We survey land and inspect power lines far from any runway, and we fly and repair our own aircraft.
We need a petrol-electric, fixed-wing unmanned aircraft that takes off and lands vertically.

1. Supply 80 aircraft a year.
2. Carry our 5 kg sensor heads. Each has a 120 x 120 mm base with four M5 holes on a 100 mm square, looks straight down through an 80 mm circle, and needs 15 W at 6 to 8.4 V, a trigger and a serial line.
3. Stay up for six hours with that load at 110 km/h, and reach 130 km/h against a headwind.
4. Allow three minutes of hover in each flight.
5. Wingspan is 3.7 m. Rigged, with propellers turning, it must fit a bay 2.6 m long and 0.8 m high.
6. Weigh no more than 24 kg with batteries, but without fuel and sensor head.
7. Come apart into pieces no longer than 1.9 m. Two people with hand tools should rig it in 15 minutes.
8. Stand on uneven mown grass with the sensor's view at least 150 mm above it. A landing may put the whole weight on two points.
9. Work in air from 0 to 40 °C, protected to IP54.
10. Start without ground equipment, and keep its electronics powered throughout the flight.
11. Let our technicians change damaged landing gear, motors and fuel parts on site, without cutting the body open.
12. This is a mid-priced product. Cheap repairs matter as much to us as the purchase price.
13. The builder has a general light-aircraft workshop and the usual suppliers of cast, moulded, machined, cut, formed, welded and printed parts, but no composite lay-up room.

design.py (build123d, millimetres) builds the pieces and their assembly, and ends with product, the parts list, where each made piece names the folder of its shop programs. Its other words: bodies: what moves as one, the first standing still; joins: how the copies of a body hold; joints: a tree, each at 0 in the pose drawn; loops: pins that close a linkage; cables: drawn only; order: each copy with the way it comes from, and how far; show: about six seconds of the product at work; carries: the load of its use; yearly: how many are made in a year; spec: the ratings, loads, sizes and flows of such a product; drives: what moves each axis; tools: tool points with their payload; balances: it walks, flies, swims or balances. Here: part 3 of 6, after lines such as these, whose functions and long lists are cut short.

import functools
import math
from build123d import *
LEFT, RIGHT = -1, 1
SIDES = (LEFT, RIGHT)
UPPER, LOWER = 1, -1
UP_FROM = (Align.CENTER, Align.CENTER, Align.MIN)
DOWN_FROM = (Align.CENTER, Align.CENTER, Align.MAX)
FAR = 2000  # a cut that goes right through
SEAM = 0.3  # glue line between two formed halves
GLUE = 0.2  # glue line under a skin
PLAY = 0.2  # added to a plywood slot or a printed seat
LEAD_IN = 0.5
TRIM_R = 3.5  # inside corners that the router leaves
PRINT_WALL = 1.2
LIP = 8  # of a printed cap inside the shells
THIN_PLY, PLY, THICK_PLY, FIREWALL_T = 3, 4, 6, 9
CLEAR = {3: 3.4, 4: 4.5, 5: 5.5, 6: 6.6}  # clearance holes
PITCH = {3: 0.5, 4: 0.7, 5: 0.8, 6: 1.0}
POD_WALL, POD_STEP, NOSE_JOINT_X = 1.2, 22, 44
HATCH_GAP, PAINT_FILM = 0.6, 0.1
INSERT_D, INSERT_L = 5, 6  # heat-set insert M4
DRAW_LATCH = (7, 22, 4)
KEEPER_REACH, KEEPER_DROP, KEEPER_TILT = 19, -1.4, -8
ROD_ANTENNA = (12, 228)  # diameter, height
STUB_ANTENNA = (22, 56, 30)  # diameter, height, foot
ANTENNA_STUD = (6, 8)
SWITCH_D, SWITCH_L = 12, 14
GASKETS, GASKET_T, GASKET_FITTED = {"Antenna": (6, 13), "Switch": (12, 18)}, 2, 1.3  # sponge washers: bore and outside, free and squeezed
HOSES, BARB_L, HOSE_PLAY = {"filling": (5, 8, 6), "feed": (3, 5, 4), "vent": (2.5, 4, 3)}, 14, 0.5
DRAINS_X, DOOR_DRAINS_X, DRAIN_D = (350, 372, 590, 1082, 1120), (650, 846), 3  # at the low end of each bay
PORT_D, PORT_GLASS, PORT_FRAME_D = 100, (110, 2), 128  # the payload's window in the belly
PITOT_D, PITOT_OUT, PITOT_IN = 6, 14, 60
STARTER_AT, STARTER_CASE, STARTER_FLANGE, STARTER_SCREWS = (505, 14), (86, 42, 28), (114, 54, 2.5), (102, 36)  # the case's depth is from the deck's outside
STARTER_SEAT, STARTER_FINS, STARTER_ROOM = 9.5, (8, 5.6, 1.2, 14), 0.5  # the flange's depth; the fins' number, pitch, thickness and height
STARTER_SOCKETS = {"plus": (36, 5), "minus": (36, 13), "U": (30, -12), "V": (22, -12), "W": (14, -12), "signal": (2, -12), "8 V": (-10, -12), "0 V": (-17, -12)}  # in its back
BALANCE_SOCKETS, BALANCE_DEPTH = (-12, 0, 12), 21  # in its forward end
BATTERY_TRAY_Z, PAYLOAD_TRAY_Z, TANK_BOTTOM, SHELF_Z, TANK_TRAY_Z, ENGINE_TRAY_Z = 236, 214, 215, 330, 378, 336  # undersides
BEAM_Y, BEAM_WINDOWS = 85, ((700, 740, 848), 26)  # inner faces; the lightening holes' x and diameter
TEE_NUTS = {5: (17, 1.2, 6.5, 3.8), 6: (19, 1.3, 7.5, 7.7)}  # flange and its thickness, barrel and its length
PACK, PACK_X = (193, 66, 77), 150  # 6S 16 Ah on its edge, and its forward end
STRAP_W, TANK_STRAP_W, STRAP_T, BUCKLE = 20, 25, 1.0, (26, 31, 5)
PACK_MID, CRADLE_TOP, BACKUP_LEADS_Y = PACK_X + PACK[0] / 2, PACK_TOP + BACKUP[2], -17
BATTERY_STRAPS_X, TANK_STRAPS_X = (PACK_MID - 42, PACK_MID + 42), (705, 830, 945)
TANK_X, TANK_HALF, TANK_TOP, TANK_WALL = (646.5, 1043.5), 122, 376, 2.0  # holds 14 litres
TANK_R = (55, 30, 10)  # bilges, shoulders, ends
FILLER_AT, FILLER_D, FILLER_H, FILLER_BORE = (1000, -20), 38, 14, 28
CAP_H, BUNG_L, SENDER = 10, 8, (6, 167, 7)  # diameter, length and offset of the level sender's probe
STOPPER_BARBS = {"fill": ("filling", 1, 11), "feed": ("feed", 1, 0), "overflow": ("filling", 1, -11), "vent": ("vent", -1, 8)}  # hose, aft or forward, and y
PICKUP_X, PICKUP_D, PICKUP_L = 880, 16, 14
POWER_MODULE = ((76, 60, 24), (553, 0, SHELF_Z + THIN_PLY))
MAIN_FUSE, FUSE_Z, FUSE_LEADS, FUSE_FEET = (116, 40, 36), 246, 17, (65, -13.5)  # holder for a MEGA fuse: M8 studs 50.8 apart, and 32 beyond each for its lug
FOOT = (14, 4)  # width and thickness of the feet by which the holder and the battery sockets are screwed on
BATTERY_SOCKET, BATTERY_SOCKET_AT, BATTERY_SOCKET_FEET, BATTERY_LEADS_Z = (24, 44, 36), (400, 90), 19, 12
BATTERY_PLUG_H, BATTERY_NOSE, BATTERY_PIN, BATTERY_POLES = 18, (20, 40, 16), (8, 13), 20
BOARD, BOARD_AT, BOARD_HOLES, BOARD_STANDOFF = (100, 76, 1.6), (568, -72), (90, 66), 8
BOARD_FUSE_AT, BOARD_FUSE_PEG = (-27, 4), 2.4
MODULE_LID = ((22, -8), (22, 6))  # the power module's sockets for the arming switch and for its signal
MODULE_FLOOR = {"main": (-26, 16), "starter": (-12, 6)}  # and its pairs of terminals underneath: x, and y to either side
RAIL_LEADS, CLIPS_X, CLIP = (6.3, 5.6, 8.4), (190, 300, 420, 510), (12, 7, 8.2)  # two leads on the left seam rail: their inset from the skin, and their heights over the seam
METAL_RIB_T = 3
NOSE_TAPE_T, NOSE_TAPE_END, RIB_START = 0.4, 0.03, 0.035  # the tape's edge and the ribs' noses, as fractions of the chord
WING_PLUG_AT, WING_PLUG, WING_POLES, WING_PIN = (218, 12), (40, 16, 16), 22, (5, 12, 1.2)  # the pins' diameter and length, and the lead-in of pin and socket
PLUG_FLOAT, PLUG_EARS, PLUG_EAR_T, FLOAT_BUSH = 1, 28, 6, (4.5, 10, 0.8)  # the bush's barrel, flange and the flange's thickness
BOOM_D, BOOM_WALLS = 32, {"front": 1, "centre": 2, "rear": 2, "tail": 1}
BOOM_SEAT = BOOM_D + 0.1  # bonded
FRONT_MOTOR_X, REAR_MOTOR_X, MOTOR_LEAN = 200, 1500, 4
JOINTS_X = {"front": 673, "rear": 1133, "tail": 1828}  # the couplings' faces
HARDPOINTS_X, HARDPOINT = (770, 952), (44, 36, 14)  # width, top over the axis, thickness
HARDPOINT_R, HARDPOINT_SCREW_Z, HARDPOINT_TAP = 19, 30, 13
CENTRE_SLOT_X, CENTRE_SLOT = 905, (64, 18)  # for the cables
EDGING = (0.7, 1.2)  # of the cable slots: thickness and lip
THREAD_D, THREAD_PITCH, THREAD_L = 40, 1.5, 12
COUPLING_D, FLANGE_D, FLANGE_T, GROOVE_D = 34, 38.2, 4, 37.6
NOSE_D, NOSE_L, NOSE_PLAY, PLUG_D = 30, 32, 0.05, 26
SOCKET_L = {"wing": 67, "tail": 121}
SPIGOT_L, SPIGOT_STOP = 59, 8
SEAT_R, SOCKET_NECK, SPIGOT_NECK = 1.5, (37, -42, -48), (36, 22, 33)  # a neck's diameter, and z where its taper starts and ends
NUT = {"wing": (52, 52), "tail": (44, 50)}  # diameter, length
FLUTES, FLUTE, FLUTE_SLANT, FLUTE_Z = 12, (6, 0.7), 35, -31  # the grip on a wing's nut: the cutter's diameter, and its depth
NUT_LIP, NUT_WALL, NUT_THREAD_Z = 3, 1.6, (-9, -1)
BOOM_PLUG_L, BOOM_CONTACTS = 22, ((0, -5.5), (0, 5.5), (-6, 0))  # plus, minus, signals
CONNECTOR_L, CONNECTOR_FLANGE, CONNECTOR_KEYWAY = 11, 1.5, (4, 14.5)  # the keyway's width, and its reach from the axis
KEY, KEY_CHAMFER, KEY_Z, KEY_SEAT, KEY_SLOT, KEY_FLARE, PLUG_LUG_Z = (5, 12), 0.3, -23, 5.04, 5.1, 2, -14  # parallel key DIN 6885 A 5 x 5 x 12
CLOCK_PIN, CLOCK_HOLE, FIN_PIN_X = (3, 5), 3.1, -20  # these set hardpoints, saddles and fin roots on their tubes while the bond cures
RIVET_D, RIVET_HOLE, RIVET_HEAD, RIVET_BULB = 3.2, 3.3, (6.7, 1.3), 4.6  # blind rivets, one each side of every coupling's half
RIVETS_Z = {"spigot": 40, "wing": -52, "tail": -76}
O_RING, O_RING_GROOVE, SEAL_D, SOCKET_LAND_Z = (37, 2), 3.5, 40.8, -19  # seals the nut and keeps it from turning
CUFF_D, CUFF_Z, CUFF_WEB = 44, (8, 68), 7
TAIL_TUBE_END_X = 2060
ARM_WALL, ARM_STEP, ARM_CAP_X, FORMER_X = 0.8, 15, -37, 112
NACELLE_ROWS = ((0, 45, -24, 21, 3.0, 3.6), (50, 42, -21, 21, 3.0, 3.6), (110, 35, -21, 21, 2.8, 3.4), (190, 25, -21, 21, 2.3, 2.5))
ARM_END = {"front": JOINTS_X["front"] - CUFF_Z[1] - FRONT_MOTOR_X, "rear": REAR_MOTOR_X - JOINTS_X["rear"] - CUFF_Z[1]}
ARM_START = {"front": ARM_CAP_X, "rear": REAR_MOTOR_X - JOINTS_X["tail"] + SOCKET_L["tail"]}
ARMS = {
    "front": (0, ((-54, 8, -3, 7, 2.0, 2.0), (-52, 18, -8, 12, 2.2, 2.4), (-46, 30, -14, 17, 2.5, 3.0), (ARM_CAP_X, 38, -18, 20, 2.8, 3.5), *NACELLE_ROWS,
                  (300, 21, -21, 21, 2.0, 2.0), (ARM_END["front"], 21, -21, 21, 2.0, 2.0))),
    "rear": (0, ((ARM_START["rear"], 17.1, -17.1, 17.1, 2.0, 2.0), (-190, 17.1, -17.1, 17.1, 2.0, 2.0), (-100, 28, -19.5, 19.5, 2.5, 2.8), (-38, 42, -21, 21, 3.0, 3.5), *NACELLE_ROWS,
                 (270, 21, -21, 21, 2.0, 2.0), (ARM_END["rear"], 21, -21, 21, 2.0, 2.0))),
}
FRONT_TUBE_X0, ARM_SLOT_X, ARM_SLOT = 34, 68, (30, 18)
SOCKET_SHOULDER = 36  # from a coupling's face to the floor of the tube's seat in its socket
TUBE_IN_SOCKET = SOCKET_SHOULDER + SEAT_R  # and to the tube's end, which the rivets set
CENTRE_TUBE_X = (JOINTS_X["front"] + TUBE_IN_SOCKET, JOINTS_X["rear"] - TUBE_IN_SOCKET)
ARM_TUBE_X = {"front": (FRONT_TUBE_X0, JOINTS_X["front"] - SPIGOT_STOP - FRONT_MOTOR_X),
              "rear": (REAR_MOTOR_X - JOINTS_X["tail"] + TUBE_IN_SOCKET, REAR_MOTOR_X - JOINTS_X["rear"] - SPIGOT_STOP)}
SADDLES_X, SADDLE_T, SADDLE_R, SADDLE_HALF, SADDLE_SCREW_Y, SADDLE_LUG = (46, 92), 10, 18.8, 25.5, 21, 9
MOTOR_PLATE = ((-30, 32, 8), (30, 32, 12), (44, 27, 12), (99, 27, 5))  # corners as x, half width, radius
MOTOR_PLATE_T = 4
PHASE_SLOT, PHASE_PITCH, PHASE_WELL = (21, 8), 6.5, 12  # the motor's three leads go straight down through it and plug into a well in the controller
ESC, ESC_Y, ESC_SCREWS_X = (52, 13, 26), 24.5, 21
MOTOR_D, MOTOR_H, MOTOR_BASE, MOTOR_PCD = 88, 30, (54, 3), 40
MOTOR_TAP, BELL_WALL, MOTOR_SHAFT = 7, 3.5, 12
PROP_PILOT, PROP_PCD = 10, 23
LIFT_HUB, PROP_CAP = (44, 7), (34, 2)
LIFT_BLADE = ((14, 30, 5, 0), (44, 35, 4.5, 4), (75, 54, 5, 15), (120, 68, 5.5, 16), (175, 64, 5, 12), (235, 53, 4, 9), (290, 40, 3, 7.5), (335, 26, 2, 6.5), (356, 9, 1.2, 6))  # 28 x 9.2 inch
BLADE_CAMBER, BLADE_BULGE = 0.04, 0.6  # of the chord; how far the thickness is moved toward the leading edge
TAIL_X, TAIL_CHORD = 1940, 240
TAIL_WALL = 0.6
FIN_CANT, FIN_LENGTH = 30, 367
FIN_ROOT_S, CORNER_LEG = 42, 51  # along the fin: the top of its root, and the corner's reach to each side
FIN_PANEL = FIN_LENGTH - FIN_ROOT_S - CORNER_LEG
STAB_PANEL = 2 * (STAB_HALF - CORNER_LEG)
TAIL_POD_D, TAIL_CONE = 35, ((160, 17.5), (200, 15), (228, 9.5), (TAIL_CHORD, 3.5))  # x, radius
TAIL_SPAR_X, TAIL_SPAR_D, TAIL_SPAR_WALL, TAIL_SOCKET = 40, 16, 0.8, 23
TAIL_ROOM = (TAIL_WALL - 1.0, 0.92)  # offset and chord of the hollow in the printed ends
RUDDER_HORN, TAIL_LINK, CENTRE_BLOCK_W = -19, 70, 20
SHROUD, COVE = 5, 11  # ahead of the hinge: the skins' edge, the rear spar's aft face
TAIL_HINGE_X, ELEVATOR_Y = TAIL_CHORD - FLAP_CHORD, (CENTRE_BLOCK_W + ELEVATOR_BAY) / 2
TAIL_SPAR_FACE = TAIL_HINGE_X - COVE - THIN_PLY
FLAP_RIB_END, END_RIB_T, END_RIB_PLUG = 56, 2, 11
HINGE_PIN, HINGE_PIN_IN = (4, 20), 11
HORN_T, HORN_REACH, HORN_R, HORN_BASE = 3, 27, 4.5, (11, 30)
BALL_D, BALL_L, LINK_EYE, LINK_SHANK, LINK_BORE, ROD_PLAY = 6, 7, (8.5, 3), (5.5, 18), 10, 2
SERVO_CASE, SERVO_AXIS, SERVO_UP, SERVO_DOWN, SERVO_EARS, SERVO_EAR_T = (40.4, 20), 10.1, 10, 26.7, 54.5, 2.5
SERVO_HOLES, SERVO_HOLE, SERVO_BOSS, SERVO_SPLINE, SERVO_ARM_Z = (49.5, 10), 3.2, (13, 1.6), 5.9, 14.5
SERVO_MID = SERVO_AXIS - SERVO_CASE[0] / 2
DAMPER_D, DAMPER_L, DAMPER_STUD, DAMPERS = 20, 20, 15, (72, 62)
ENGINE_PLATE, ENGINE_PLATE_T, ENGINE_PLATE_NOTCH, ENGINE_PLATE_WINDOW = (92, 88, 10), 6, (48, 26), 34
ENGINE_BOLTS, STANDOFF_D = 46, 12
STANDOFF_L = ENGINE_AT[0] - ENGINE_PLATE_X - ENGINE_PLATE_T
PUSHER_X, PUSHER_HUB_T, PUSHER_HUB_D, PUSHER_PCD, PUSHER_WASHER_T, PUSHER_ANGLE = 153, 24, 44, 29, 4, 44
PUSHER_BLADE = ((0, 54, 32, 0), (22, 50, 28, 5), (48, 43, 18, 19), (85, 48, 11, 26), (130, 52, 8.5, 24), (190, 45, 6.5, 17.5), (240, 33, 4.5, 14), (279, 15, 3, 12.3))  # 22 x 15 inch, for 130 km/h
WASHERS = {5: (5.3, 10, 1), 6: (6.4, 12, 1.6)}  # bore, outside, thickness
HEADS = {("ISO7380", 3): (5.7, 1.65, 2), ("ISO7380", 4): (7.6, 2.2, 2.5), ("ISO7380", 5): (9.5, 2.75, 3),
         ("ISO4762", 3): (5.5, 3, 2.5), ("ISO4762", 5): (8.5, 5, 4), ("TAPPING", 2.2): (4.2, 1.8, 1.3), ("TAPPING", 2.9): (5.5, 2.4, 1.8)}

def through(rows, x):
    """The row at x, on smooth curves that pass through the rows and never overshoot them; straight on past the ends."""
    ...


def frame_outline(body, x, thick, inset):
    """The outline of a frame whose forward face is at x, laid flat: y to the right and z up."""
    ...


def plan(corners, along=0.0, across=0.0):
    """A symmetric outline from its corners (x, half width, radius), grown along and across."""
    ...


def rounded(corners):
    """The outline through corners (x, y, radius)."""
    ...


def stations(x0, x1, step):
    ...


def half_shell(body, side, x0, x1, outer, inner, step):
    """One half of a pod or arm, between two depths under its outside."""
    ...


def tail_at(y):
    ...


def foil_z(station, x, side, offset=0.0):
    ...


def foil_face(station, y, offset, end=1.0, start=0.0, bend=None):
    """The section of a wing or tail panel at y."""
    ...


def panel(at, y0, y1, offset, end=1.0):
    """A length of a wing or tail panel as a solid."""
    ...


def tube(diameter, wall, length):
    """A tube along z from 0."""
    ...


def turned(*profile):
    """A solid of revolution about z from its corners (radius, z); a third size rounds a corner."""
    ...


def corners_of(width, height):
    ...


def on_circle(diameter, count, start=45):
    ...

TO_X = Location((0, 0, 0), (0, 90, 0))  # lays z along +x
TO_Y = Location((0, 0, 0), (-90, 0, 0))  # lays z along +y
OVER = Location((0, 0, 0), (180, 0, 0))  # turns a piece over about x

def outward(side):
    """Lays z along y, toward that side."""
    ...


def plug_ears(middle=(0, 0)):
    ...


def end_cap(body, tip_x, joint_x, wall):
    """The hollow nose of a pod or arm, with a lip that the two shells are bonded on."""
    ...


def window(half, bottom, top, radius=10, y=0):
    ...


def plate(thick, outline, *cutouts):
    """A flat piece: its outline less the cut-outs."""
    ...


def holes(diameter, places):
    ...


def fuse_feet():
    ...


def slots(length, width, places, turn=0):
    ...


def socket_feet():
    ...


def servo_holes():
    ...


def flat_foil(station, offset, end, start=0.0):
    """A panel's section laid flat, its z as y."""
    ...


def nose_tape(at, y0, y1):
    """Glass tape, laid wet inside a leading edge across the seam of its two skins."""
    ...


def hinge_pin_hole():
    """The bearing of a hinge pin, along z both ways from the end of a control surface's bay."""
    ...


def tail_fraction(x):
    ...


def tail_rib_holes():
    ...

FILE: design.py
def make_tail_rib():
    return plate(THIN_PLY, flat_foil(tail_at(0), -GLUE / 2, tail_fraction(TAIL_SPAR_FACE - GLUE / 2), RIB_START), tail_rib_holes(), holes(TAIL_SPAR_D + PLAY, [(TAIL_SPAR_X, 0)]))


def make_tail_tape(kind):
    half = (FIN_PANEL if kind == "fin" else STAB_PANEL) / 2 - LIP - 1
    return nose_tape(tail_at, -half, half)


def make_tail_spar(kind):
    return tube(TAIL_SPAR_D, TAIL_SPAR_WALL, (FIN_PANEL if kind == "fin" else STAB_PANEL) + 2 * (TAIL_SOCKET - LEAD_IN))


def make_tail_rear_spar(kind):
    half = foil_z(tail_at(0), TAIL_HINGE_X - COVE, UPPER, -GLUE / 2)
    with BuildSketch() as outline:
        Rectangle((FIN_PANEL if kind == "fin" else STAB_PANEL) - 2 * GLUE, 2 * half)
    return plate(THIN_PLY, outline.sketch)


@functools.cache
def panel_socket():
    """What a fin root or a corner has at a face where a panel plugs on along +y: what is added, and what is cut."""
    lip_end = tail_fraction(TAIL_SPAR_FACE - 1)
    with BuildPart() as bosses:
        with Locations((TAIL_SPAR_X, 0, 0)):
            Box(TAIL_SPAR_D + 4, TAIL_SOCKET + PRINT_WALL, FAR, align=(Align.CENTER, Align.MAX, Align.CENTER))
        with Locations((TAIL_HINGE_X, 0, 0)):
            Box(2 * HINGE_PIN[0], HINGE_PIN_IN, FAR, align=(Align.CENTER, Align.MAX, Align.CENTER))
        add(panel(tail_at, -CORNER_LEG, 0, 0), mode=Mode.INTERSECT)
    with BuildPart() as lip:
        add(panel(tail_at, -1, LIP, -GLUE, lip_end))
        add(panel(tail_at, -2, LIP + 1, -GLUE - PRINT_WALL, lip_end - 0.006), mode=Mode.SUBTRACT)
    with BuildPart() as cuts:
        extrude(Plane.XZ * tail_rib_holes(), amount=4, both=True)
        with Locations(Pos(TAIL_SPAR_X, 0, 0) * TO_Y):
            Cylinder((TAIL_SPAR_D + PLAY) / 2, 2 * TAIL_SOCKET)
        add(Pos(TAIL_HINGE_X, 0, 0) * TO_Y * hinge_pin_hole())
    return [*bosses.solids(), *lip.solids()], cuts.solids()


def make_tail_corner():
    """Joins a fin to the stabiliser; the mitre lies in y = 0."""
    turn = (90 - FIN_CANT) / 2
    lead, chord, depth, foil = tail_at(0)
    mitre = (lead, chord, depth / math.cos(math.radians(turn)), foil)
    legs = [Rot(-turn, 0, 0), Rot(180 + turn, 0, 0)]

    def bent(offset, end, reach):
        return [Rot(turn, 0, 0) * foil_face(tail_at(0), -reach, offset, end), foil_face(mitre, 0, offset, end), Rot(-turn, 0, 0) * foil_face(tail_at(0), reach, offset, end)]

    added, cut = panel_socket()
    with BuildPart() as corner:
        loft(bent(TAIL_WALL, 1.0, CORNER_LEG), ruled=True)
        loft(bent(*TAIL_ROOM, CORNER_LEG - END_RIB_T), ruled=True, mode=Mode.SUBTRACT)
        with Locations(*[leg * Pos(0, CORNER_LEG, 0) for leg in legs]):
            add(added)
            add(cut, mode=Mode.SUBTRACT)
    return corner.part


def make_fin_root():
    """The boom's tail end with the foot of the fin."""
    front, r = JOINTS_X["tail"] + SPIGOT_L + GLUE - TAIL_X, TAIL_POD_D / 2
    tube_end = TAIL_TUBE_END_X + 1 - TAIL_X
    added, cut = panel_socket()
    with BuildPart() as root:
        with BuildSketch():
            with BuildLine():
                Spline(*TAIL_CONE, tangents=((1, 0), (1, -0.8)))
                Polyline(TAIL_CONE[-1], (TAIL_CHORD, 0), (front, 0), (front, r), TAIL_CONE[0])
            make_face()
        revolve(axis=Axis.X)
        add(panel(tail_at, 0, FIN_ROOT_S, TAIL_WALL, 0.999))
        add(panel(tail_at, 0, FIN_ROOT_S - END_RIB_T, *TAIL_ROOM), mode=Mode.SUBTRACT)
        bore = (BOOM_D + PLAY) / 2
        add(TO_X * turned((0, front), (bore, front), (bore, tube_end), (bore, TAIL_CONE[0][0]), *[(radius - 1.5, x) for x, radius in TAIL_CONE[1:3]], (0, TAIL_CONE[2][0])), mode=Mode.SUBTRACT)
        with Locations((0, FIN_ROOT_S, 0)):
            add(added)
            add(cut, mode=Mode.SUBTRACT)
        with Locations(Pos(FIN_PIN_X, -r, 0) * TO_Y):
            Cylinder(CLOCK_HOLE / 2, 2 * CLOCK_PIN[1], mode=Mode.SUBTRACT)
    return root.part


def make_centre_block():
    """The fixed piece between the two elevators, which bears their inner pins."""
    half = CENTRE_BLOCK_W / 2
    with BuildPart() as block:
        loft([foil_face(tail_at(0), y, TAIL_WALL, 1.0, tail_fraction(TAIL_HINGE_X - SHROUD + SEAM)) for y in (-half, half)], ruled=True)
        with Locations((TAIL_HINGE_X - COVE + GLUE / 2, 0, 0)):
            Box(COVE, CENTRE_BLOCK_W, 2 * foil_z(tail_at(0), TAIL_HINGE_X - SHROUD, UPPER, -GLUE), align=(Align.MIN, Align.CENTER, Align.CENTER))
        with Locations(Pos(TAIL_HINGE_X, 0, 0) * TO_Y):
            Cylinder((HINGE_PIN[0] + PLAY) / 2, CENTRE_BLOCK_W, mode=Mode.SUBTRACT)
    return block.part


# ======================================================================== Booms

def round_tube(kind):
    """A boom's tube along x, before its slot and holes."""
    x0, x1 = {"centre": CENTRE_TUBE_X, "tail": (JOINTS_X["tail"] + SPIGOT_STOP, TAIL_TUBE_END_X), **ARM_TUBE_X}[kind]
    return Pos(x0, 0, 0) * TO_X * tube(BOOM_D, BOOM_WALLS[kind], x1 - x0)


def on_tube(x, turn):
    """A seat on a tube's outside, turned so far about x from the top."""
    return Pos(x, 0, 0) * Rot(turn, 0, 0) * Pos(0, 0, BOOM_D / 2)


def pin_seats(kind):
    """An arm's tube lies with its slot to the side, and the tail's has a hole for either fin."""
    if kind == "tail":
        return [on_tube(TAIL_X + FIN_PIN_X, 180 + side * FIN_CANT) for side in SIDES]
    return [on_tube(x, -90) for x in (HARDPOINTS_X if kind == "centre" else SADDLES_X)]


def rivet_seats(kind):
    box, into_spigot = round_tube(kind).bounding_box(), RIVETS_Z["spigot"] - SPIGOT_STOP
    into_socket = {end: -RIVETS_Z[end] - TUBE_IN_SOCKET for end in SOCKET_L}
    places = {"centre": (box.min.X + into_socket["wing"], box.max.X - into_socket["wing"]), "front": (box.max.X - into_spigot,),
              "rear": (box.min.X + into_socket["tail"], box.max.X - into_spigot), "tail": (box.min.X + into_spigot,)}[kind]
    return [on_tube(x, turn + 90 * (kind not in ARMS)) for x in places for turn in (0, 180)]

def tube_holes(kind):
    return [(seat, CLOCK_HOLE) for seat in pin_seats(kind)] + [(seat, RIVET_HOLE) for seat in rivet_seats(kind)]


def cable_slot(kind, grow=0.0):
    x, (length, width) = (CENTRE_SLOT_X, CENTRE_SLOT) if kind == "centre" else (ARM_SLOT_X, ARM_SLOT)
    return slots(length + 2 * grow, width + 2 * grow, [(x, 0)])


def make_boom_tube(kind):
    """With a slot for the cables in its top, and holes for its pins and rivets."""
    with BuildPart() as piece:
        add(round_tube(kind))
        if kind != "tail":
            extrude(cable_slot(kind), amount=BOOM_D, mode=Mode.SUBTRACT)
        for seat, diameter in tube_holes(kind):
            with Locations(seat):
                Cylinder(diameter / 2, BOOM_D / 4, mode=Mode.SUBTRACT)
    return piece.part


def make_edging(kind):
    """The rubber channel that lines such a slot."""
    (thick, lip), box = EDGING, cable_slot(kind).bounding_box()
    with BuildPart() as edging:
        add(Pos(box.min.X - 2 * lip, 0, 0) * TO_X * tube(BOOM_D + 2 * thick, BOOM_WALLS[kind] + 2 * thick, box.size.X + 4 * lip))
        extrude(cable_slot(kind, lip), amount=BOOM_D, mode=Mode.INTERSECT)
        extrude(cable_slot(kind, -thick), amount=BOOM_D, mode=Mode.SUBTRACT)
        add(make_boom_tube(kind), mode=Mode.SUBTRACT)
    return edging.part


def rivet_holes(z, diameter):
    """Seats to the left and right of a coupling's half or a cuff."""
    return [Pos(0, side * diameter / 2, z) * outward(side) for side in SIDES]


def hardpoint_outline():
    width, top, _ = HARDPOINT
    with BuildSketch() as outline:
        with BuildLine():
            ring = CenterArc((0, 0), HARDPOINT_R, 190, 160)
            Polyline(ring @ 1, (width / 2, 14), (width / 2, top), (-width / 2, top), (-width / 2, 14), ring @ 0)
        make_face()
    return outline.face()


def hardpoint_pin():
    return Pos(HARDPOINT_R, 0, HARDPOINT[2] / 2) * TO_X


def make_hardpoint():
    """Pinned and bonded round the boom and screwed between two ribs"""
    width, _, thick = HARDPOINT
    with BuildPart() as block:
        extrude(hardpoint_outline(), amount=thick, dir=(0, 0, 1))
        Cylinder(BOOM_SEAT / 2, thick, align=UP_FROM, mode=Mode.SUBTRACT)
        with Locations(*[Pos(side * width / 2, HARDPOINT_SCREW_Z, thick / 2) * Rot(0, side * 90, 0) for side in SIDES]):
            Cylinder(5 / 2, HARDPOINT_TAP, align=DOWN_FROM, mode=Mode.SUBTRACT)  # M5
            Cylinder((5 - PITCH[5]) / 2, HARDPOINT_TAP + 3, align=DOWN_FROM, mode=Mode.SUBTRACT)
        with Locations(hardpoint_pin()):
            Cylinder(CLOCK_HOLE / 2, 2 * CLOCK_PIN[1], mode=Mode.SUBTRACT)
    return block.part


def socket_profile(kind):
    """Outside and inside of a coupling's socket, each from its face backward, as (radius, z)."""
    length, c, groove_end, shoulder = SOCKET_L[kind], LEAD_IN, -THREAD_L - O_RING_GROOVE, -NOSE_L - LEAD_IN - CONNECTOR_FLANGE
    neck, taper_start, taper_end = SOCKET_NECK
    outside = [(THREAD_D / 2 - 1, 0), (THREAD_D / 2, -1), (THREAD_D / 2, -THREAD_L), (GROOVE_D / 2, -THREAD_L), (GROOVE_D / 2, groove_end), (THREAD_D / 2, groove_end),
               (THREAD_D / 2, SOCKET_LAND_Z), (neck / 2, SOCKET_LAND_Z - 4), (neck / 2, taper_start), (COUPLING_D / 2, taper_end), (COUPLING_D / 2, -length)]
    inside = [(NOSE_D / 2 + c, 0), (NOSE_D / 2, -c), (NOSE_D / 2, shoulder), (PLUG_D / 2, shoulder), (PLUG_D / 2, -SOCKET_SHOULDER), (BOOM_SEAT / 2, -SOCKET_SHOULDER, SEAT_R),
              (BOOM_SEAT / 2, 0.3 - length), (BOOM_SEAT / 2 + 0.3, -length)]
    return outside, inside


def key_seat():
    """The window for a socket's key, seen along x."""
    return Plane.YZ * slots(KEY[1] + KEY_SEAT - KEY[0], KEY_SEAT, [(0, KEY_Z)], 90)


def make_socket(kind):
    outside, inside = socket_profile(kind)
    with BuildPart() as socket:
        add(turned(*outside, *inside[::-1]))
        extrude(key_seat(), amount=THREAD_D, mode=Mode.SUBTRACT)
        with Locations((0, 0, -SOCKET_SHOULDER)):
            Box(*CONNECTOR_KEYWAY[::-1], SOCKET_SHOULDER, align=(Align.MIN, Align.CENTER, Align.MIN), mode=Mode.SUBTRACT)
        with Locations(*rivet_holes(RIVETS_Z[kind], COUPLING_D)):
            Cylinder(RIVET_HOLE / 2, BOOM_D / 4, mode=Mode.SUBTRACT)
    return socket.part


def spigot_profile():
    """Outside and inside of a coupling's spigot, each from its nose backward."""
    nose, c, shoulder, (neck, taper_start, taper_end) = (NOSE_D - NOSE_PLAY) / 2, LEAD_IN, SPIGOT_STOP - SEAT_R, SPIGOT_NECK
    outside = [(nose - c, -NOSE_L), (nose, c - NOSE_L), (nose, 0), (FLANGE_D / 2, 0), (FLANGE_D / 2, FLANGE_T), (neck / 2, FLANGE_T), (neck / 2, taper_start),
               (COUPLING_D / 2, taper_end), (COUPLING_D / 2, SPIGOT_L)]
    inside = [(PLUG_D / 2 + c, -NOSE_L), (PLUG_D / 2, c - NOSE_L), (PLUG_D / 2, shoulder), (BOOM_SEAT / 2, shoulder, SEAT_R), (BOOM_SEAT / 2, SPIGOT_L - 0.3), (BOOM_SEAT / 2 + 0.3, SPIGOT_L)]
    return outside, inside


def key_slot():
    """The slot in a spigot's nose, seen along x, with its flared mouth; it runs on past the nose."""
    half, wide, throat, past = KEY_SLOT / 2, KEY_SLOT / 2 + 2 * KEY_FLARE, KEY_FLARE - NOSE_L, -NOSE_L - 2 * KEY[0]
    right = [(wide, past, half), (wide, throat - 2 * KEY_FLARE, half), (half, throat, half), (half, PLUG_LUG_Z + half, half - 0.01)]
    return Plane.YZ * rounded(right + [(-y, z, r) for y, z, r in right[::-1]])


def make_spigot():
    outside, inside = spigot_profile()
    with BuildPart() as spigot:
        add(turned(*outside, *inside[::-1]))
        extrude(key_slot(), amount=THREAD_D, mode=Mode.SUBTRACT)
        with Locations(*rivet_holes(RIVETS_Z["spigot"], COUPLING_D)):
            Cylinder(RIVET_HOLE / 2, BOOM_D / 4, mode=Mode.SUBTRACT)
    return spigot.part


def nut_profile(kind):
    """Outside and inside of a union nut, each from its open end to its lip."""
    diameter, length = NUT[kind]
    top, r, c = FLANGE_T + NUT_LIP, diameter / 2, 2 * LEAD_IN
    skirt, lip = r - NUT_WALL, (SPIGOT_NECK[0] + 2 * PLAY) / 2
    outside = [(r - LEAD_IN, top - length), (r, top - length + LEAD_IN), (r, top - c), (r - c, top)]
    seal, seal_z = SEAL_D / 2, -THREAD_L - O_RING_GROOVE - 2
    step = [(skirt, seal_z - c), (seal + c / 2, seal_z - c), (seal, seal_z)] if skirt > seal + c else []
    inside = [(skirt + LEAD_IN, top - length), (skirt, top - length + c), *step, (seal, NUT_THREAD_Z[0]), (THREAD_D / 2, NUT_THREAD_Z[0]),
              (THREAD_D / 2, NUT_THREAD_Z[1]), (THREAD_D / 2 + PLAY, NUT_THREAD_Z[1]), (THREAD_D / 2 + PLAY, FLANGE_T), (lip, FLANGE_T), (lip, top)]
    return outside, inside


def flute_axes():
    """Frames with z along the centre of the ball that cuts each of the slanted flutes in a wing's nut."""
    ball, depth = FLUTE
    return [Rot(0, 0, 360 * k / FLUTES) * Pos(NUT["wing"][0] / 2 - depth + ball / 2, 0, FLUTE_Z) * Rot(FLUTE_SLANT, 0, 0) for k in range(FLUTES)]


def make_union_nut(kind):
    outside, inside = nut_profile(kind)
    with BuildPart() as nut:
        add(turned(*outside, *inside[::-1]))
        if kind == "wing":
            with Locations(*flute_axes()):
                Cylinder(FLUTE[0] / 2, NUT[kind][0], mode=Mode.SUBTRACT)
    return nut.part


def make_cuff():
    """The black sleeve over a spigot, with the land that the arm's shells are bonded on."""
    (z0, z1), r, t = CUFF_Z, CUFF_D / 2, PRINT_WALL
    over_spigot, over_tube, land = (COUPLING_D + PLAY) / 2, (BOOM_D + PLAY) / 2, ARMS["front"][1][-1][1] - ARM_WALL - GLUE
    over_neck, web = (SPIGOT_NECK[0] + PLAY) / 2, [RIVETS_Z["spigot"] + way * CUFF_WEB / 2 for way in (1, -1)]  # under the rivets
    with BuildPart() as cuff:
        add(turned((over_neck, z0), (r - 1, z0), (r, z0 + 1), (r, z1 - GLUE), (land, z1 - GLUE), (land, z1 + LIP), (over_tube, z1 + LIP), (over_tube, z1 + LIP - 2), (land - t, z1 + LIP - 2),
                   (land - t, z1 - 2), (r - t, z1 - 2), (r - t, web[0]), (over_spigot, web[0]), (over_spigot, web[1]), (r - t, web[1]), (r - t, z0 + 3), (over_neck, z0 + 3)))
        with Locations(*rivet_holes(RIVETS_Z["spigot"], CUFF_D)):
            Cylinder(RIVET_HOLE / 2, CUFF_D / 2, mode=Mode.SUBTRACT)
    return cuff.part


def motor_opening():
    return plan(MOTOR_PLATE, HATCH_GAP, HATCH_GAP)


def arm_drain():
    """In the keel under the motor, where the rain that comes in round the motor plate gathers"""
    x, _, bottom, *_ = NACELLE_ROWS[0]
    return Pos(x, 0, bottom) * OVER


def make_arm_shell(arm, face):
    with BuildPart() as shell:
        add(half_shell(ARMS[arm], face, ARM_START[arm] + GLUE, ARM_END[arm], 0, ARM_WALL, ARM_STEP))
        if face == UPPER:
            extrude(motor_opening(), amount=BOOM_D, mode=Mode.SUBTRACT)
        else:
            with Locations(arm_drain()):
                Cylinder(DRAIN_D / 2, 8 * ARM_WALL, mode=Mode.SUBTRACT)
    return shell.part


def make_arm_cap():
    with BuildPart() as cap:
        add(end_cap(ARMS["front"], ARMS["front"][1][0][0], ARM_CAP_X, ARM_WALL))
        extrude(motor_opening(), amount=BOOM_D, mode=Mode.SUBTRACT)
    return cap.part


def make_arm_former():
    outline = frame_outline(ARMS["front"], FORMER_X, PLY, ARM_WALL + GLUE)
    return plate(PLY, outline, holes(BOOM_D + PLAY, [(0, 0)]))


def saddle_outline():
    top = r = BOOM_SEAT / 2
    with BuildSketch() as outline:
        with Locations((0, top)):
            Rectangle(2 * SADDLE_HALF, SADDLE_LUG, align=(Align.CENTER, Align.MAX))
            Rectangle(2 * SADDLE_R, top, align=(Align.CENTER, Align.MAX))
        Circle(SADDLE_R)
        fillet(outline.vertices().filter_by(lambda v: abs(abs(v.X) - SADDLE_R) < 0.01 and v.Y > 1), TRIM_R)
        Circle(r, mode=Mode.SUBTRACT)
        Rectangle(2 * r, FAR, align=(Align.CENTER, Align.MIN), mode=Mode.SUBTRACT)
    return outline.face()


def saddle_pin():
    """Off the saddle's middle by the motor's lean: turned end for end, the saddle leans the other way."""
    return Rot(0, 0, MOTOR_LEAN) * Pos(0, -SADDLE_R, SADDLE_T / 2) * outward(LEFT)


def make_saddle():
    """Pinned and bonded under the boom tube; the motor plate closes it"""
    with BuildPart() as saddle:
        extrude(saddle_outline(), amount=SADDLE_T, dir=(0, 0, 1))
        with Locations(*[Pos(side * SADDLE_SCREW_Y, BOOM_D / 2, SADDLE_T / 2) * TO_Y for side in SIDES]):
            Cylinder(4 / 2, 2 * (SADDLE_LUG + TRIM_R), mode=Mode.SUBTRACT)  # M4
        with Locations(saddle_pin()):
            Cylinder(CLOCK_HOLE / 2, 2 * CLOCK_PIN[1], mode=Mode.SUBTRACT)
    return saddle.part


def saddle_screws():
    return [(x, side * SADDLE_SCREW_Y) for x in SADDLES_X for side in SIDES]


def esc_screws():
    return [(way * ESC_SCREWS_X, ESC_Y) for way in (-1, 1)]


def make_motor_plate():
    return plate(MOTOR_PLATE_T, plan(MOTOR_PLATE), holes(CLEAR[4], on_circle(MOTOR_PCD, 4) + saddle_screws()), holes(CLEAR[3], esc_screws()), holes(18, [(0, 0)]), slots(*PHASE_SLOT, [(0, ESC_Y)]))


def make_prop_cap():
    return plate(PROP_CAP[1], holes(PROP_CAP[0], [(0, 0)]), holes(CLEAR[4], on_circle(PROP_PCD, 4)), holes(PROP_PILOT + PLAY, [(0, 0)]))


# ======================================================================== Engine mount and blades

def make_engine_plate():
    width, height, radius = ENGINE_PLATE
    notch = window(ENGINE_PLATE_NOTCH[0] / 2, (height - ENGINE_PLATE_NOTCH[1]) / 2, height, 5)
    return plate(ENGINE_PLATE_T, window(width / 2, -height / 2, height / 2, radius), notch, holes(CLEAR[6], corners_of(*DAMPERS)),
                 holes(CLEAR[5], corners_of(ENGINE_BOLTS, ENGINE_BOLTS)), holes(ENGINE_PLATE_WINDOW, [(0, 0)]))


def make_engine_standoff():
    with BuildPart() as standoff:
        Cylinder(STANDOFF_D / 2, STANDOFF_L, align=UP_FROM)
        chamfer(standoff.edges().filter_by(GeomType.CIRCLE), LEAD_IN)
        Cylinder(CLEAR[5] / 2, STANDOFF_L, align=UP_FROM, mode=Mode.SUBTRACT)
    return standoff.part


def blade_point(rows, x, hand, k):
    """A point of a blade at x from the axis, k sixteenths round its section. The thrust is along +z; hand 1 turns anticlockwise about it."""
    chord, thickness, angle = through(rows, abs(x))
    way = hand * math.copysign(1, x)
    foil = min(abs(x) / rows[3][0], 1)  # the section grows out of the hub's plain oval
    c, s = math.cos(math.radians(angle)), way * math.sin(math.radians(angle))
    u, v = math.cos(k * math.pi / 8), math.sin(k * math.pi / 8)
    across, up = chord / 2 * u, thickness / 2 * v * (1 + way * foil * BLADE_BULGE * u) + foil * BLADE_CAMBER * chord * v * v
    return Vector(x, across * c - up * s, across * s + up * c)


def blade_section(rows, x, hand):
    return Face(Wire([Edge.make_spline([blade_point(rows, x, hand, start + k) for k in range(5)], parameters=list(range(5))) for start in range(0, 16, 4)]))


def blades(rows, hand):
    """The sections of two opposite blades: one list for each length between two rows."""
    return [[blade_section(rows, way * x, hand) for x in stations(x0, x1, (x1 - x0) / 4)] for way in (-1, 1) for (x0, *_), (x1, *_) in zip(rows, rows[1:])]


def make_pusher_washer():
    return plate(PUSHER_WASHER_T, holes(PUSHER_HUB_D, [(0, 0)]), holes(CLEAR[5], on_circle(PUSHER_PCD, 4)), holes(PROP_PILOT + PLAY, [(0, 0)]))


def make_distribution_board():
    length, width, thick = BOARD
    return plate(thick, window(length / 2, -width / 2, width / 2, 3), holes(3.2, corners_of(*BOARD_HOLES)), holes(BOARD_FUSE_PEG, [BOARD_FUSE_AT]))


# ======================================================================== Bought parts

def make_screw(standard, d, length):
    head, high, key = HEADS[standard, d]
    tip = 0.8 * d if standard == "TAPPING" else 0.12 * d
    point = 0.1 * d if standard == "TAPPING" else d / 2 - tip
    crown = {"ISO7380": [(head / 2, 0.15 * high), (0.45 * head, 0.4 * high), (0.21 * head, high)], "ISO4762": [(head / 2, 0.9 * high), (0.45 * head, high)],
             "TAPPING": [(head / 2, 0.58 * high), (0.33 * head, high)]}[standard]
    with BuildPart() as screw:
        add(turned((0, -length), (point, -length), (d / 2, tip - length), (d / 2, 0), (head / 2, 0), *crown, (0, high)))
        with BuildSketch(Plane.XY.offset(high)):
            RegularPolygon(key / 2, 6, major_radius=False)
        extrude(amount=-0.55 * high, mode=Mode.SUBTRACT)
    return screw.part


def make_nut(d, flats, high, collar=0.0):
    with BuildPart() as nut:
        with BuildSketch():
            RegularPolygon(flats / 2, 6, major_radius=False)
        extrude(amount=high)
        Cylinder(0.46 * flats, high + collar, align=UP_FROM)
        Cylinder(d / 2, high + collar, align=UP_FROM, mode=Mode.SUBTRACT)
    return nut.part


def make_pin(d, length):
    with BuildPart() as pin:
        Cylinder(d / 2, length, align=UP_FROM)
        chamfer(pin.edges().filter_by(GeomType.CIRCLE), d / 10)
    return pin.part


def make_key():
    """On its underside, with its length along x."""
    width, length = KEY
    with BuildPart() as key:
        with BuildSketch():
            SlotOverall(length, width)
        extrude(amount=width)
        chamfer(key.faces().sort_by(Axis.Z)[0].edges() + key.faces().sort_by(Axis.Z)[-1].edges(), KEY_CHAMFER)
    return key.part


def make_rivet(outside, kind):
    """As set from a piece of that diameter into a boom's tube, with its mandrel"""
    (head, crown), r, back = RIVET_HEAD, RIVET_D / 2, (BOOM_D - outside) / 2 - BOOM_WALLS[kind] - GLUE / 2
    return turned((0, back - RIVET_D), (r, back - RIVET_D), (RIVET_BULB / 2, back - r / 2), (r, back), (r, 0), (head / 2, 0), (head / 2, crown / 3), (head / 3, 0.8 * crown), (1, crown), (1, crown / 3), (0, crown / 3))


def make_threaded_rod(length):
    return turned((0, 0), (1.5, 0), (1.5, -length), (0, -length))


def make_washer(d):
    bore, outside, thick = WASHERS[d]
    return tube(outside, (outside - bore) / 2, thick)


def make_gasket(use):
    """Drawn free, so that it reaches into the deck and the foot that squeeze it."""
    bore, outside = GASKETS[use]
    return tube(outside, (outside - bore) / 2, GASKET_T)


def make_o_ring():
    bore, cord = O_RING
    with BuildPart() as ring:
        Torus((bore + cord) / 2, cord / 2)
    return ring.part


def make_insert():
    return turned((2, 0), (INSERT_D / 2, 0), (INSERT_D / 2, -INSERT_L), (2, -INSERT_L))


def make_tee_nut(d):
    """Without its prongs"""
    flange, thick, barrel, length = TEE_NUTS[d]
    return turned((d / 2, thick), (flange / 2, thick), (flange / 2, 0), (barrel / 2, 0), (barrel / 2, -length), (d / 2, -length))


def make_window_glass():
    return plate(PORT_GLASS[1], holes(PORT_GLASS[0], [(0, 0)]))


def make_box(size, radius=3):
    """A cased unit on z = 0, with its lid's edge broken."""
    with BuildPart() as box:
        with BuildSketch():
            RectangleRounded(*size[:2], radius)
        extrude(amount=size[2])
        chamfer(box.faces().sort_by(Axis.Z)[-1].edges(), 1)
    return box.part


def make_socketed_box(size, sockets, in_lid=()):
    """The same with keyed sockets for its leads, in both ends and in its lid."""
    with BuildPart() as box:
        add(make_box(size))
        with Locations(*[(way * size[0] / 2, size[1] * ((k + 0.5) / sockets - 0.5) * 0.9, size[2] / 2) for way in (-1, 1) for k in range(sockets)]):
            Box(8, size[1] / sockets * 0.8, size[2] * 0.55, mode=Mode.SUBTRACT)
        for x, y in in_lid:
            with Locations((x, y, size[2])):
                Box(6, 9, 8, mode=Mode.SUBTRACT)
    return box.part


def make_power_module():
    """The batteries' leads and the starter's come in from below."""
    with BuildPart() as module:
        add(make_socketed_box(POWER_MODULE[0], 4, MODULE_LID))
        with Locations(*[(x, side * y) for x, y in MODULE_FLOOR.values() for side in SIDES]):
            Cylinder(5, 4, align=UP_FROM, mode=Mode.SUBTRACT)
    return module.part


def battery_poles():
    return [(0, way * BATTERY_POLES / 2, 0) for way in (-1, 1)]


def feet(places):
    """The strip under a unit, with a hole for an M5 screw at each end."""
    (x0, y), (x1, _) = places
    return plate(FOOT[1], slots(x1 - x0 + FOOT[0], FOOT[0], [(0, y)]), holes(CLEAR[5], places))


def make_fuse_holder():
    """With its lid on. Each lead comes in at an end, to its lug."""
    length, width, height = MAIN_FUSE
    with BuildPart() as holder:
        add(make_box(MAIN_FUSE, 6))
        add(feet(fuse_feet()))
        with Locations(*[Pos(way * length / 2, 0, FUSE_LEADS) * TO_X for way in (-1, 1)]):
            Cylinder(6, 8, mode=Mode.SUBTRACT)
    return holder.part


def make_battery_socket():
    """The aircraft's half, on its foot. Its pins end 3 below the rim of their shroud, and a rib between them keys the plug."""
    (length, width, depth), (pin, pin_l), floor = BATTERY_NOSE, BATTERY_PIN, BATTERY_SOCKET[2] - BATTERY_NOSE[2]
    with BuildPart() as socket:
        add(make_box(BATTERY_SOCKET, 5))
        add(feet(socket_feet()))
        with BuildSketch(Plane.XY.offset(floor)):
            RectangleRounded(length + PLAY, width + PLAY, 3)
            Rectangle(length, 3, align=(Align.MIN, Align.CENTER), mode=Mode.SUBTRACT)
        extrude(amount=depth, mode=Mode.SUBTRACT)
        with Locations(*battery_poles()):
            add(turned((0, floor), (pin / 2, floor), (pin / 2, floor + pin_l - 1), (pin / 2 - 1, floor + pin_l), (0, floor + pin_l)))
    return socket.part


def make_battery_plug():
    """The pack's half, which is always live: its contacts lie deep in two insulated bores. Its nose is below z = 0."""
    length, width, depth = BATTERY_NOSE
    with BuildPart() as plug:
        with BuildSketch():
            RectangleRounded(length, width, 3)
            with Locations((-PLAY / 2, 0)):
                Rectangle(length, 3 + PLAY, align=(Align.MIN, Align.CENTER), mode=Mode.SUBTRACT)
            with Locations(*battery_poles()):
                Circle((BATTERY_PIN[0] + PLAY / 2) / 2, mode=Mode.SUBTRACT)
        extrude(amount=LEAD_IN - depth)
        add(make_box((*BATTERY_SOCKET[:2], BATTERY_PLUG_H), 5))
    return plug.part


def make_starter_controller():
    """z = 0 is the deck's outside. Its case hangs inside the pod, and its fins lie along the wind."""
    (length, width, depth), (count, pitch, thick, high) = STARTER_CASE, STARTER_FINS
    with BuildPart() as unit:
        with BuildSketch(Plane.XY.offset(-depth)):
            RectangleRounded(length, width, 3)
        extrude(amount=depth - POD_WALL)
        add(Pos(0, 0, -STARTER_SEAT - STARTER_FLANGE[2]) * plate(STARTER_FLANGE[2], window(STARTER_FLANGE[0] / 2, -STARTER_FLANGE[1] / 2, STARTER_FLANGE[1] / 2, 5), holes(CLEAR[4], corners_of(*STARTER_SCREWS))))
        with BuildSketch(*[Plane.XZ.offset(pitch * (k - (count - 1) / 2)) for k in range(count)]):
            with Locations((0, -POD_WALL)):
                Trapezoid(length - 6, high, 55, 75, align=(Align.CENTER, Align.MIN))
        extrude(amount=thick / 2, both=True)
        with Locations(*[(x, y, -depth) for x, y in STARTER_SOCKETS.values()]):
            Box(6, 6, 8, mode=Mode.SUBTRACT)
        with Locations(*[(-length / 2, y, -BALANCE_DEPTH) for y in BALANCE_SOCKETS]):
            Box(8, 10, 6, mode=Mode.SUBTRACT)
    return unit.part


def make_lead_clip():
    """Along x, open toward y."""
    length, width, height = CLIP
    with BuildPart() as clip:
        with BuildSketch(Plane.YZ):
            add(window(width / 2, 0, height, 0))
            add(window(1.6, 1.1, height - 1.1, 1.2), mode=Mode.SUBTRACT)
            add(window(width / 2, height / 2 - 0.7, height / 2 + 0.7, 0, width / 2), mode=Mode.SUBTRACT)
        extrude(amount=length / 2, both=True)
    return clip.part


def strap(inside, width=STRAP_W):
    """A strap drawn tight round that outline, along z."""
    with BuildPart() as loop:
        with BuildSketch():
            add(inside)
            offset(amount=STRAP_T)
            add(inside, mode=Mode.SUBTRACT)
        extrude(amount=width / 2, both=True)
    return loop.part


def make_battery_strap():
    return strap(rounded([(y, z, 0) for y, z in ((PACK[1], BATTERY_TRAY_Z), (PACK[1], CRADLE_TOP), (-PACK[1], CRADLE_TOP), (-PACK[1], BATTERY_TRAY_Z))]))


def make_long_strap():
    """Lengthwise round the batteries and their tray, over the two cross straps; x from the batteries' middle."""
    over = (BATTERY_STRAPS_X[1] - BATTERY_STRAPS_X[0] + STRAP_W) / 2
    aft = [(over, BATTERY_TRAY_Z - STRAP_T, 0), (PACK[0] / 2, BATTERY_TRAY_Z, 0), (PACK[0] / 2, CRADLE_TOP, 0), (over, CRADLE_TOP + STRAP_T, 0)]
    return strap(rounded(aft + [(-x, z, r) for x, z, r in aft[::-1]]))


def make_tank_strap():
    """Round the tank and over its tray. The buckle lies at the left bilge, where the belly door bares it."""
    (bilge, shoulder, _), edge, top = TANK_R, BEAM_Y + THICK_PLY, TANK_TRAY_Z + THIN_PLY
    to_tray = Vector(edge - TANK_HALF + shoulder, top - TANK_TOP + shoulder)
    leaves = math.atan2(to_tray.Y, to_tray.X) - math.acos(shoulder / to_tray.length)
    right = [(TANK_HALF, TANK_BOTTOM, bilge), (TANK_HALF, TANK_TOP - shoulder * (1 - math.tan(leaves / 2)), shoulder), (edge, top, 0)]
    with BuildPart() as loop:
        add(strap(rounded(right + [(-y, z, r) for y, z, r in right[::-1]]), TANK_STRAP_W))
        with Locations(Pos(bilge - TANK_HALF, TANK_BOTTOM + bilge, 0) * Rot(0, 0, -22) * Pos(0, -bilge - STRAP_T / 2, 0) * TO_Y):
            Box(*BUCKLE, align=DOWN_FROM)
    return loop.part


def barb(hose):
    """Along z, from its root."""
    r = HOSES[hose][2] / 2
    return turned((0, 0), (r, 0), (r, BARB_L - 2), (r - LEAD_IN, BARB_L), (0, BARB_L))


def make_hose_clamp(hose):
    """A spring band with its two ears, drawn with the end of the hose that it squeezes on a barb"""
    _, outside, bore = HOSES[hose]
    with BuildPart() as clamp:
        add(tube(outside, (outside - bore) / 2, BARB_L))
        with Locations((0, 0, 3)):
            add(tube(outside + 1.2, 0.7, 6))
        with Locations(*[Rot(0, 0, turn) * Pos(outside / 2 + 0.2, 0, 6) for turn in (-25, 25)]):
            Box(3, 0.6, 4, align=(Align.MIN, Align.CENTER, Align.CENTER))
    return clamp.part


def stopper_barb(use):
    """The root of one of the stopper's barbs, with z along it and x up."""
    _, way, y = STOPPER_BARBS[use]
    return Plane((way * FILLER_D / 2, y, CAP_H / 2), (0, 0, 1), (way, 0, 0)).location


def pickup_barb():
    """The barb under the stopper, for the pickup's hose."""
    return Pos(-SENDER[2], 0, -BUNG_L) * OVER * Rot(0, 0, 90)


def make_tank_cap():
    """The expanding stopper, with its level sender and its barbs."""
    with BuildPart() as cap:
        add(turned((0, -BUNG_L), (FILLER_BORE / 2 - 1, -BUNG_L), (FILLER_BORE / 2, 2 - BUNG_L), (FILLER_BORE / 2, 0), (FILLER_D / 2, 0), (FILLER_D / 2, CAP_H - 1), (FILLER_D / 2 - 1, CAP_H), (0, CAP_H)))
        for use, (hose, _, _) in STOPPER_BARBS.items():
            with Locations(stopper_barb(use)):
                add(barb(hose))
                Cylinder(HOSES[hose][1] / 2, FILLER_D / 2, align=DOWN_FROM)
        add(pickup_barb() * barb("feed"))
        with Locations((SENDER[2], 0, 0)):
            Cylinder(SENDER[0] / 2, SENDER[1], align=DOWN_FROM)
    return cap.part


def make_fill_valve():
    """With its dust cap on."""
    r = SWITCH_D / 2
    with BuildPart() as valve:
        add(turned((0, -SWITCH_L), (r, -SWITCH_L), (r, 0), (r + 3, 0), (r + 3, 2), (r + 1, 2), (r + 1, 7), (r, 8), (0, 8)))
        add(Pos(0, 0, -SWITCH_L) * OVER * barb("filling"))
    return valve.part


def make_pickup():
    """The weighted felt filter at the end of the hose in the tank, along z."""
    r = PICKUP_D / 2
    with BuildPart() as pickup:
        add(turned((0, 0), (r - 2, 0), (r, 2), (r, PICKUP_L - 2), (r - 4, PICKUP_L), (0, PICKUP_L)))
        add(Pos(0, 0, PICKUP_L) * barb("feed"))
    return pickup.part


def make_pitot():
    return turned((0, -PITOT_OUT), (PITOT_D / 2 - 1.5, -PITOT_OUT), (PITOT_D / 2, 3 - PITOT_OUT), (PITOT_D / 2, PITOT_IN), (0, PITOT_IN))


def antenna_stud():
    return (0, -ANTENNA_STUD[1]), (ANTENNA_STUD[0] / 2, -ANTENNA_STUD[1]), (ANTENNA_STUD[0] / 2, 0)


def make_rod_antenna():
    r, high = ROD_ANTENNA[0] / 2, ROD_ANTENNA[1]
    with BuildPart() as antenna:
        add(turned(*antenna_stud(), (r, 0), (r, 10), (r - 2, 12), (r - 2, 16), (r + 0.5, 19), (r - 1, high - 2), (r - 2.5, high), (0, high)))
        with Locations((0, 0, r + 1)):
            Sphere(r + 1)  # the knuckle
    return antenna.part


def make_stub_antenna():
    diameter, high, foot = STUB_ANTENNA
    return turned(*antenna_stud(), (foot / 2, 0), (foot / 2, 14), (diameter / 2, 20), (diameter / 2, high - 2), (diameter / 2 - 2, high), (0, high))


def make_switch(toggle):
    with BuildPart() as switch:
        Cylinder(SWITCH_D / 2, SWITCH_L, align=DOWN_FROM)
        if toggle:
            add(turned((0, 0), (8, 0), (8, 2), (3, 2), (3, 7), (1.4, 7), (1.8, 19), (0, 20)))
        else:
            extrude(slots(30, 15, [(0, 0)]), amount=2.5)
            Cylinder(4.5, 4.5, align=UP_FROM)
    return switch.part


def make_draw_latch():
    """Base, lever and bail, closed; y points to the keeper."""
    width, length, high = DRAW_LATCH
    with BuildPart() as latch:
        Box(width, length / 2, 1.5, align=UP_FROM)
        with Locations((0, -2, 1.5)):
            Box(width, length, high - 1.5, align=UP_FROM)
        with BuildSketch(Plane.XY.offset(1.5)):
            with Locations((0, 0)):
                RectangleRounded(width + 2, KEEPER_REACH + 3, 2, align=(Align.CENTER, Align.MIN))
                Rectangle(width - 0.4, KEEPER_REACH + 1.6, align=(Align.CENTER, Align.MIN), mode=Mode.SUBTRACT)
        extrude(amount=1.4)
    return latch.part


def make_latch_keeper():
    """In the latch's frame, on the hatch, which falls away from it."""
    with BuildPart() as keeper:
        with Locations(Location((0, KEEPER_REACH + 1.5, KEEPER_DROP), (KEEPER_TILT, 0, 0))):
            Box(DRAW_LATCH[0], 8, 1.2, align=UP_FROM)
        with Locations((0, KEEPER_REACH, KEEPER_DROP + 0.8)):
            Box(DRAW_LATCH[0] - 1, 3.2, DRAW_LATCH[2] - KEEPER_DROP - 0.8, align=UP_FROM)
    return keeper.part


def make_wing_plug():
    """Its ears lie behind the root rib. Its two pointed power pins find the socket before the signal contacts meet."""
    pin, length, lead = WING_PIN
    with BuildPart() as plug:
        extrude(slots(*WING_PLUG[:2], [(0, 0)]), amount=WING_PLUG[2])
        add(Pos(0, 0, METAL_RIB_T) * plate(PLUG_EAR_T, slots(2 * PLUG_EARS + FLOAT_BUSH[1], WING_PLUG[1], [(0, 0)]), holes(3, plug_ears())))
        with Locations(*[(way * WING_POLES / 2, 0, 0) for way in (-1, 1)]):
            add(turned((0, 0), (pin / 2, 0), (pin / 2, 2 * lead - length), (pin / 2 - lead, -length), (0, -length)))
        Box(8, 6, 5, align=DOWN_FROM)  # the signal contacts
    return plug.part


def make_float_bush():
    """A little longer than the rib is thick, so that its screw leaves the plug free."""
    barrel, flange, thick = FLOAT_BUSH
    bore, length = (3 + PLAY) / 2, METAL_RIB_T + PLAY
    return turned((bore, 0), (barrel / 2, 0), (barrel / 2, length), (flange / 2, length), (flange / 2, length + thick), (bore, length + thick))


def make_wing_socket():
    """With a conical mouth for each power pin."""
    pin, length, lead = WING_PIN
    r = (pin + PLAY / 2) / 2
    with BuildPart() as socket:
        extrude(slots(*WING_PLUG[:2], [(0, 0)]), amount=-WING_PLUG[2])
        with Locations(*[(way * WING_POLES / 2, 0, 0) for way in (-1, 1)]):
            add(turned((0, 0), (r + lead, 0), (r, -2 * lead), (r, -length), (0, -length)), mode=Mode.SUBTRACT)
        Box(8.4, 6.4, 5.5, align=DOWN_FROM, mode=Mode.SUBTRACT)
    return socket.part

def make_boom_plug():
    """Its lug lies in the end of the spigot's slot."""
    with BuildPart() as plug:
        Cylinder((PLUG_D - PLAY / 2) / 2, BOOM_PLUG_L, align=UP_FROM)
        with Locations(*BOOM_CONTACTS):
            Cylinder(2, 7, align=DOWN_FROM)
        with Locations(Pos(0, 0, NOSE_L + PLUG_LUG_Z) * TO_X):
            Cylinder(KEY_SEAT / 2, CONNECTOR_KEYWAY[1], align=UP_FROM)
    return plug.part


def make_boom_socket():
    """Its flange lies on the socket's shoulder, and its lug in the keyway."""
    width, reach = CONNECTOR_KEYWAY
    with BuildPart() as socket:
        Cylinder((PLUG_D - PLAY / 2) / 2, CONNECTOR_L, align=DOWN_FROM)
        Cylinder((NOSE_D - 2 * PLAY) / 2, CONNECTOR_FLANGE, align=DOWN_FROM)
        Box(reach - PLAY, width - NOSE_PLAY, SOCKET_SHOULDER - NOSE_L - 2 * LEAD_IN, align=(Align.MIN, Align.CENTER, Align.MAX))
        with Locations(*BOOM_CONTACTS):
            Cylinder(2.1, 7.5, align=DOWN_FROM, mode=Mode.SUBTRACT)
    return socket.part


def make_speed_controller():
    """Hangs from z = 0 by its heat spreader."""
    with BuildPart() as esc:
        Box(*ESC, align=DOWN_FROM)
        fillet(esc.edges().filter_by(Axis.X).group_by(Axis.Z)[0], 3)
        with Locations(*[(way * ESC_SCREWS_X, 0, 0) for way in (-1, 1)]):
            Cylinder(3 / 2, 6, align=DOWN_FROM, mode=Mode.SUBTRACT)
        with Locations((ESC[0] / 2, 0, -BOOM_SEAT / 2)):
            Box(6, ESC[1] - 5, ESC[2] - 11, mode=Mode.SUBTRACT)  # the keyed socket for its leads
        extrude(slots(*PHASE_SLOT, [(0, 0)]), amount=-PHASE_WELL, mode=Mode.SUBTRACT)  # with the three phases' sockets in its floor
    return esc.part


def make_motor_base():
    """Foot and bearing tower. The leads leave through a notch in the foot."""
    base = MOTOR_BASE[0]
    with BuildPart() as foot:
        add(turned((MOTOR_SHAFT / 2 + 0.05, 0), (base / 2, 0), (base / 2, MOTOR_TAP), (14, MOTOR_TAP), (14, MOTOR_H - 8), (MOTOR_SHAFT / 2 + 0.05, MOTOR_H - 8)))
        with Locations(*on_circle(MOTOR_PCD, 4)):
            Cylinder(4 / 2, MOTOR_TAP, align=UP_FROM, mode=Mode.SUBTRACT)
        extrude(window(PHASE_SLOT[0] / 2, ESC_Y - PHASE_SLOT[1] / 2, base, 2), amount=MOTOR_TAP, mode=Mode.SUBTRACT)
    return foot.part


def make_motor_windings():
    r = MOTOR_D / 2 - BELL_WALL - 0.5
    with BuildPart() as stator:
        add(turned((14, MOTOR_TAP), (MOTOR_BASE[0] / 2, MOTOR_TAP), (MOTOR_BASE[0] / 2 + 1, MOTOR_BASE[1] + 1), (r, MOTOR_BASE[1] + 1), (r, MOTOR_H - 4), (26, MOTOR_H - 4), (22, MOTOR_H - 9), (14, MOTOR_H - 9)))
        with PolarLocations(r - 4, 18):
            Box(10, 1.6, MOTOR_H, align=UP_FROM, mode=Mode.SUBTRACT)
    return stator.part


def make_motor_bell():
    r, low = MOTOR_D / 2, MOTOR_BASE[1]
    with BuildPart() as bell:
        add(turned((0, 1), (MOTOR_SHAFT / 2, 1), (MOTOR_SHAFT / 2, MOTOR_H - 7.5), (17, MOTOR_H - 7.5), (20, MOTOR_H - 3), (r - BELL_WALL, MOTOR_H - 3), (r - BELL_WALL, low), (r, low), (r, MOTOR_H - 3), (r - 2, MOTOR_H - 1),
                   (17, MOTOR_H - 1), (17, MOTOR_H), (PROP_PILOT / 2 - 0.02, MOTOR_H), (PROP_PILOT / 2 - 0.02, MOTOR_H + LIFT_HUB[1] + 1), (0, MOTOR_H + LIFT_HUB[1] + 1)))
        with Locations((0, 0, MOTOR_H)):
            with PolarLocations(30, 6):
                Cylinder(8, 7, mode=Mode.SUBTRACT)  # cooling windows
            with Locations(*on_circle(PROP_PCD, 4)):
                Cylinder(4 / 2, 7.5, align=DOWN_FROM, mode=Mode.SUBTRACT)
    return bell.part


def make_lift_propeller(hand):
    hub, high = LIFT_HUB
    with BuildPart() as propeller:
        Cylinder(hub / 2, high)
        for sections in blades(LIFT_BLADE, hand):
            loft(sections)
        Cylinder(PROP_PILOT / 2, high, mode=Mode.SUBTRACT)
        with Locations(*on_circle(PROP_PCD, 4)):
            Cylinder(CLEAR[4] / 2, high, mode=Mode.SUBTRACT)
    return propeller.part


def make_pusher_propeller():
    with BuildPart() as propeller:
        for sections in blades(PUSHER_BLADE, -1):
            loft(sections)
        Box(FAR, FAR, PUSHER_HUB_T, mode=Mode.INTERSECT)
        Cylinder(PROP_PILOT / 2, PUSHER_HUB_T, mode=Mode.SUBTRACT)
        with Locations(*on_circle(PUSHER_PCD, 4)):
            Cylinder(CLEAR[5] / 2, PUSHER_HUB_T, mode=Mode.SUBTRACT)
    return propeller.part


def make_servo_case():
    """The ears' underside is z = 0, and the output stands on the z axis."""
    length, width = SERVO_CASE
    with BuildPart() as case:
        with BuildSketch(Plane.XY.offset(-SERVO_DOWN)):
            with Locations((SERVO_MID, 0)):
                RectangleRounded(length, width, 1)
        extrude(amount=SERVO_UP + SERVO_DOWN)
        with BuildSketch():
            with Locations((SERVO_MID, 0)):
                RectangleRounded(SERVO_EARS, width - 2, 1.5)
            add(holes(SERVO_HOLE, servo_holes()), mode=Mode.SUBTRACT)
        extrude(amount=SERVO_EAR_T)
        with Locations((0, 0, SERVO_UP)):
            Cylinder(SERVO_BOSS[0] / 2, SERVO_BOSS[1], align=UP_FROM)
            Cylinder(SERVO_SPLINE / 2 + 0.05, 8, mode=Mode.SUBTRACT)
    return case.part


def lever(hub):
    """An arm along +x with an M3 eye, about z = 0."""
    with BuildPart() as arm:
        with BuildSketch():
            Circle(hub / 2)
            with Locations((HORN_REACH / 2, 0)):
                SlotCenterToCenter(HORN_REACH, 7)
            add(holes(3, [(HORN_REACH, 0)]), mode=Mode.SUBTRACT)
        extrude(amount=HORN_T / 2, both=True)
    return arm.part


def make_servo_output():
    with BuildPart() as output:
        add(Pos(0, 0, SERVO_ARM_Z) * lever(11))
        with Locations((0, 0, SERVO_UP - 4)):
            Cylinder(SERVO_SPLINE / 2, SERVO_ARM_Z - SERVO_UP + 7, align=UP_FROM)
    return output.part


def make_link_ball():
    with BuildPart() as ball:
        Sphere(BALL_D / 2)
        Cylinder(2.3, BALL_L)
        Cylinder(3.05 / 2, BALL_L, mode=Mode.SUBTRACT)
    return ball.part
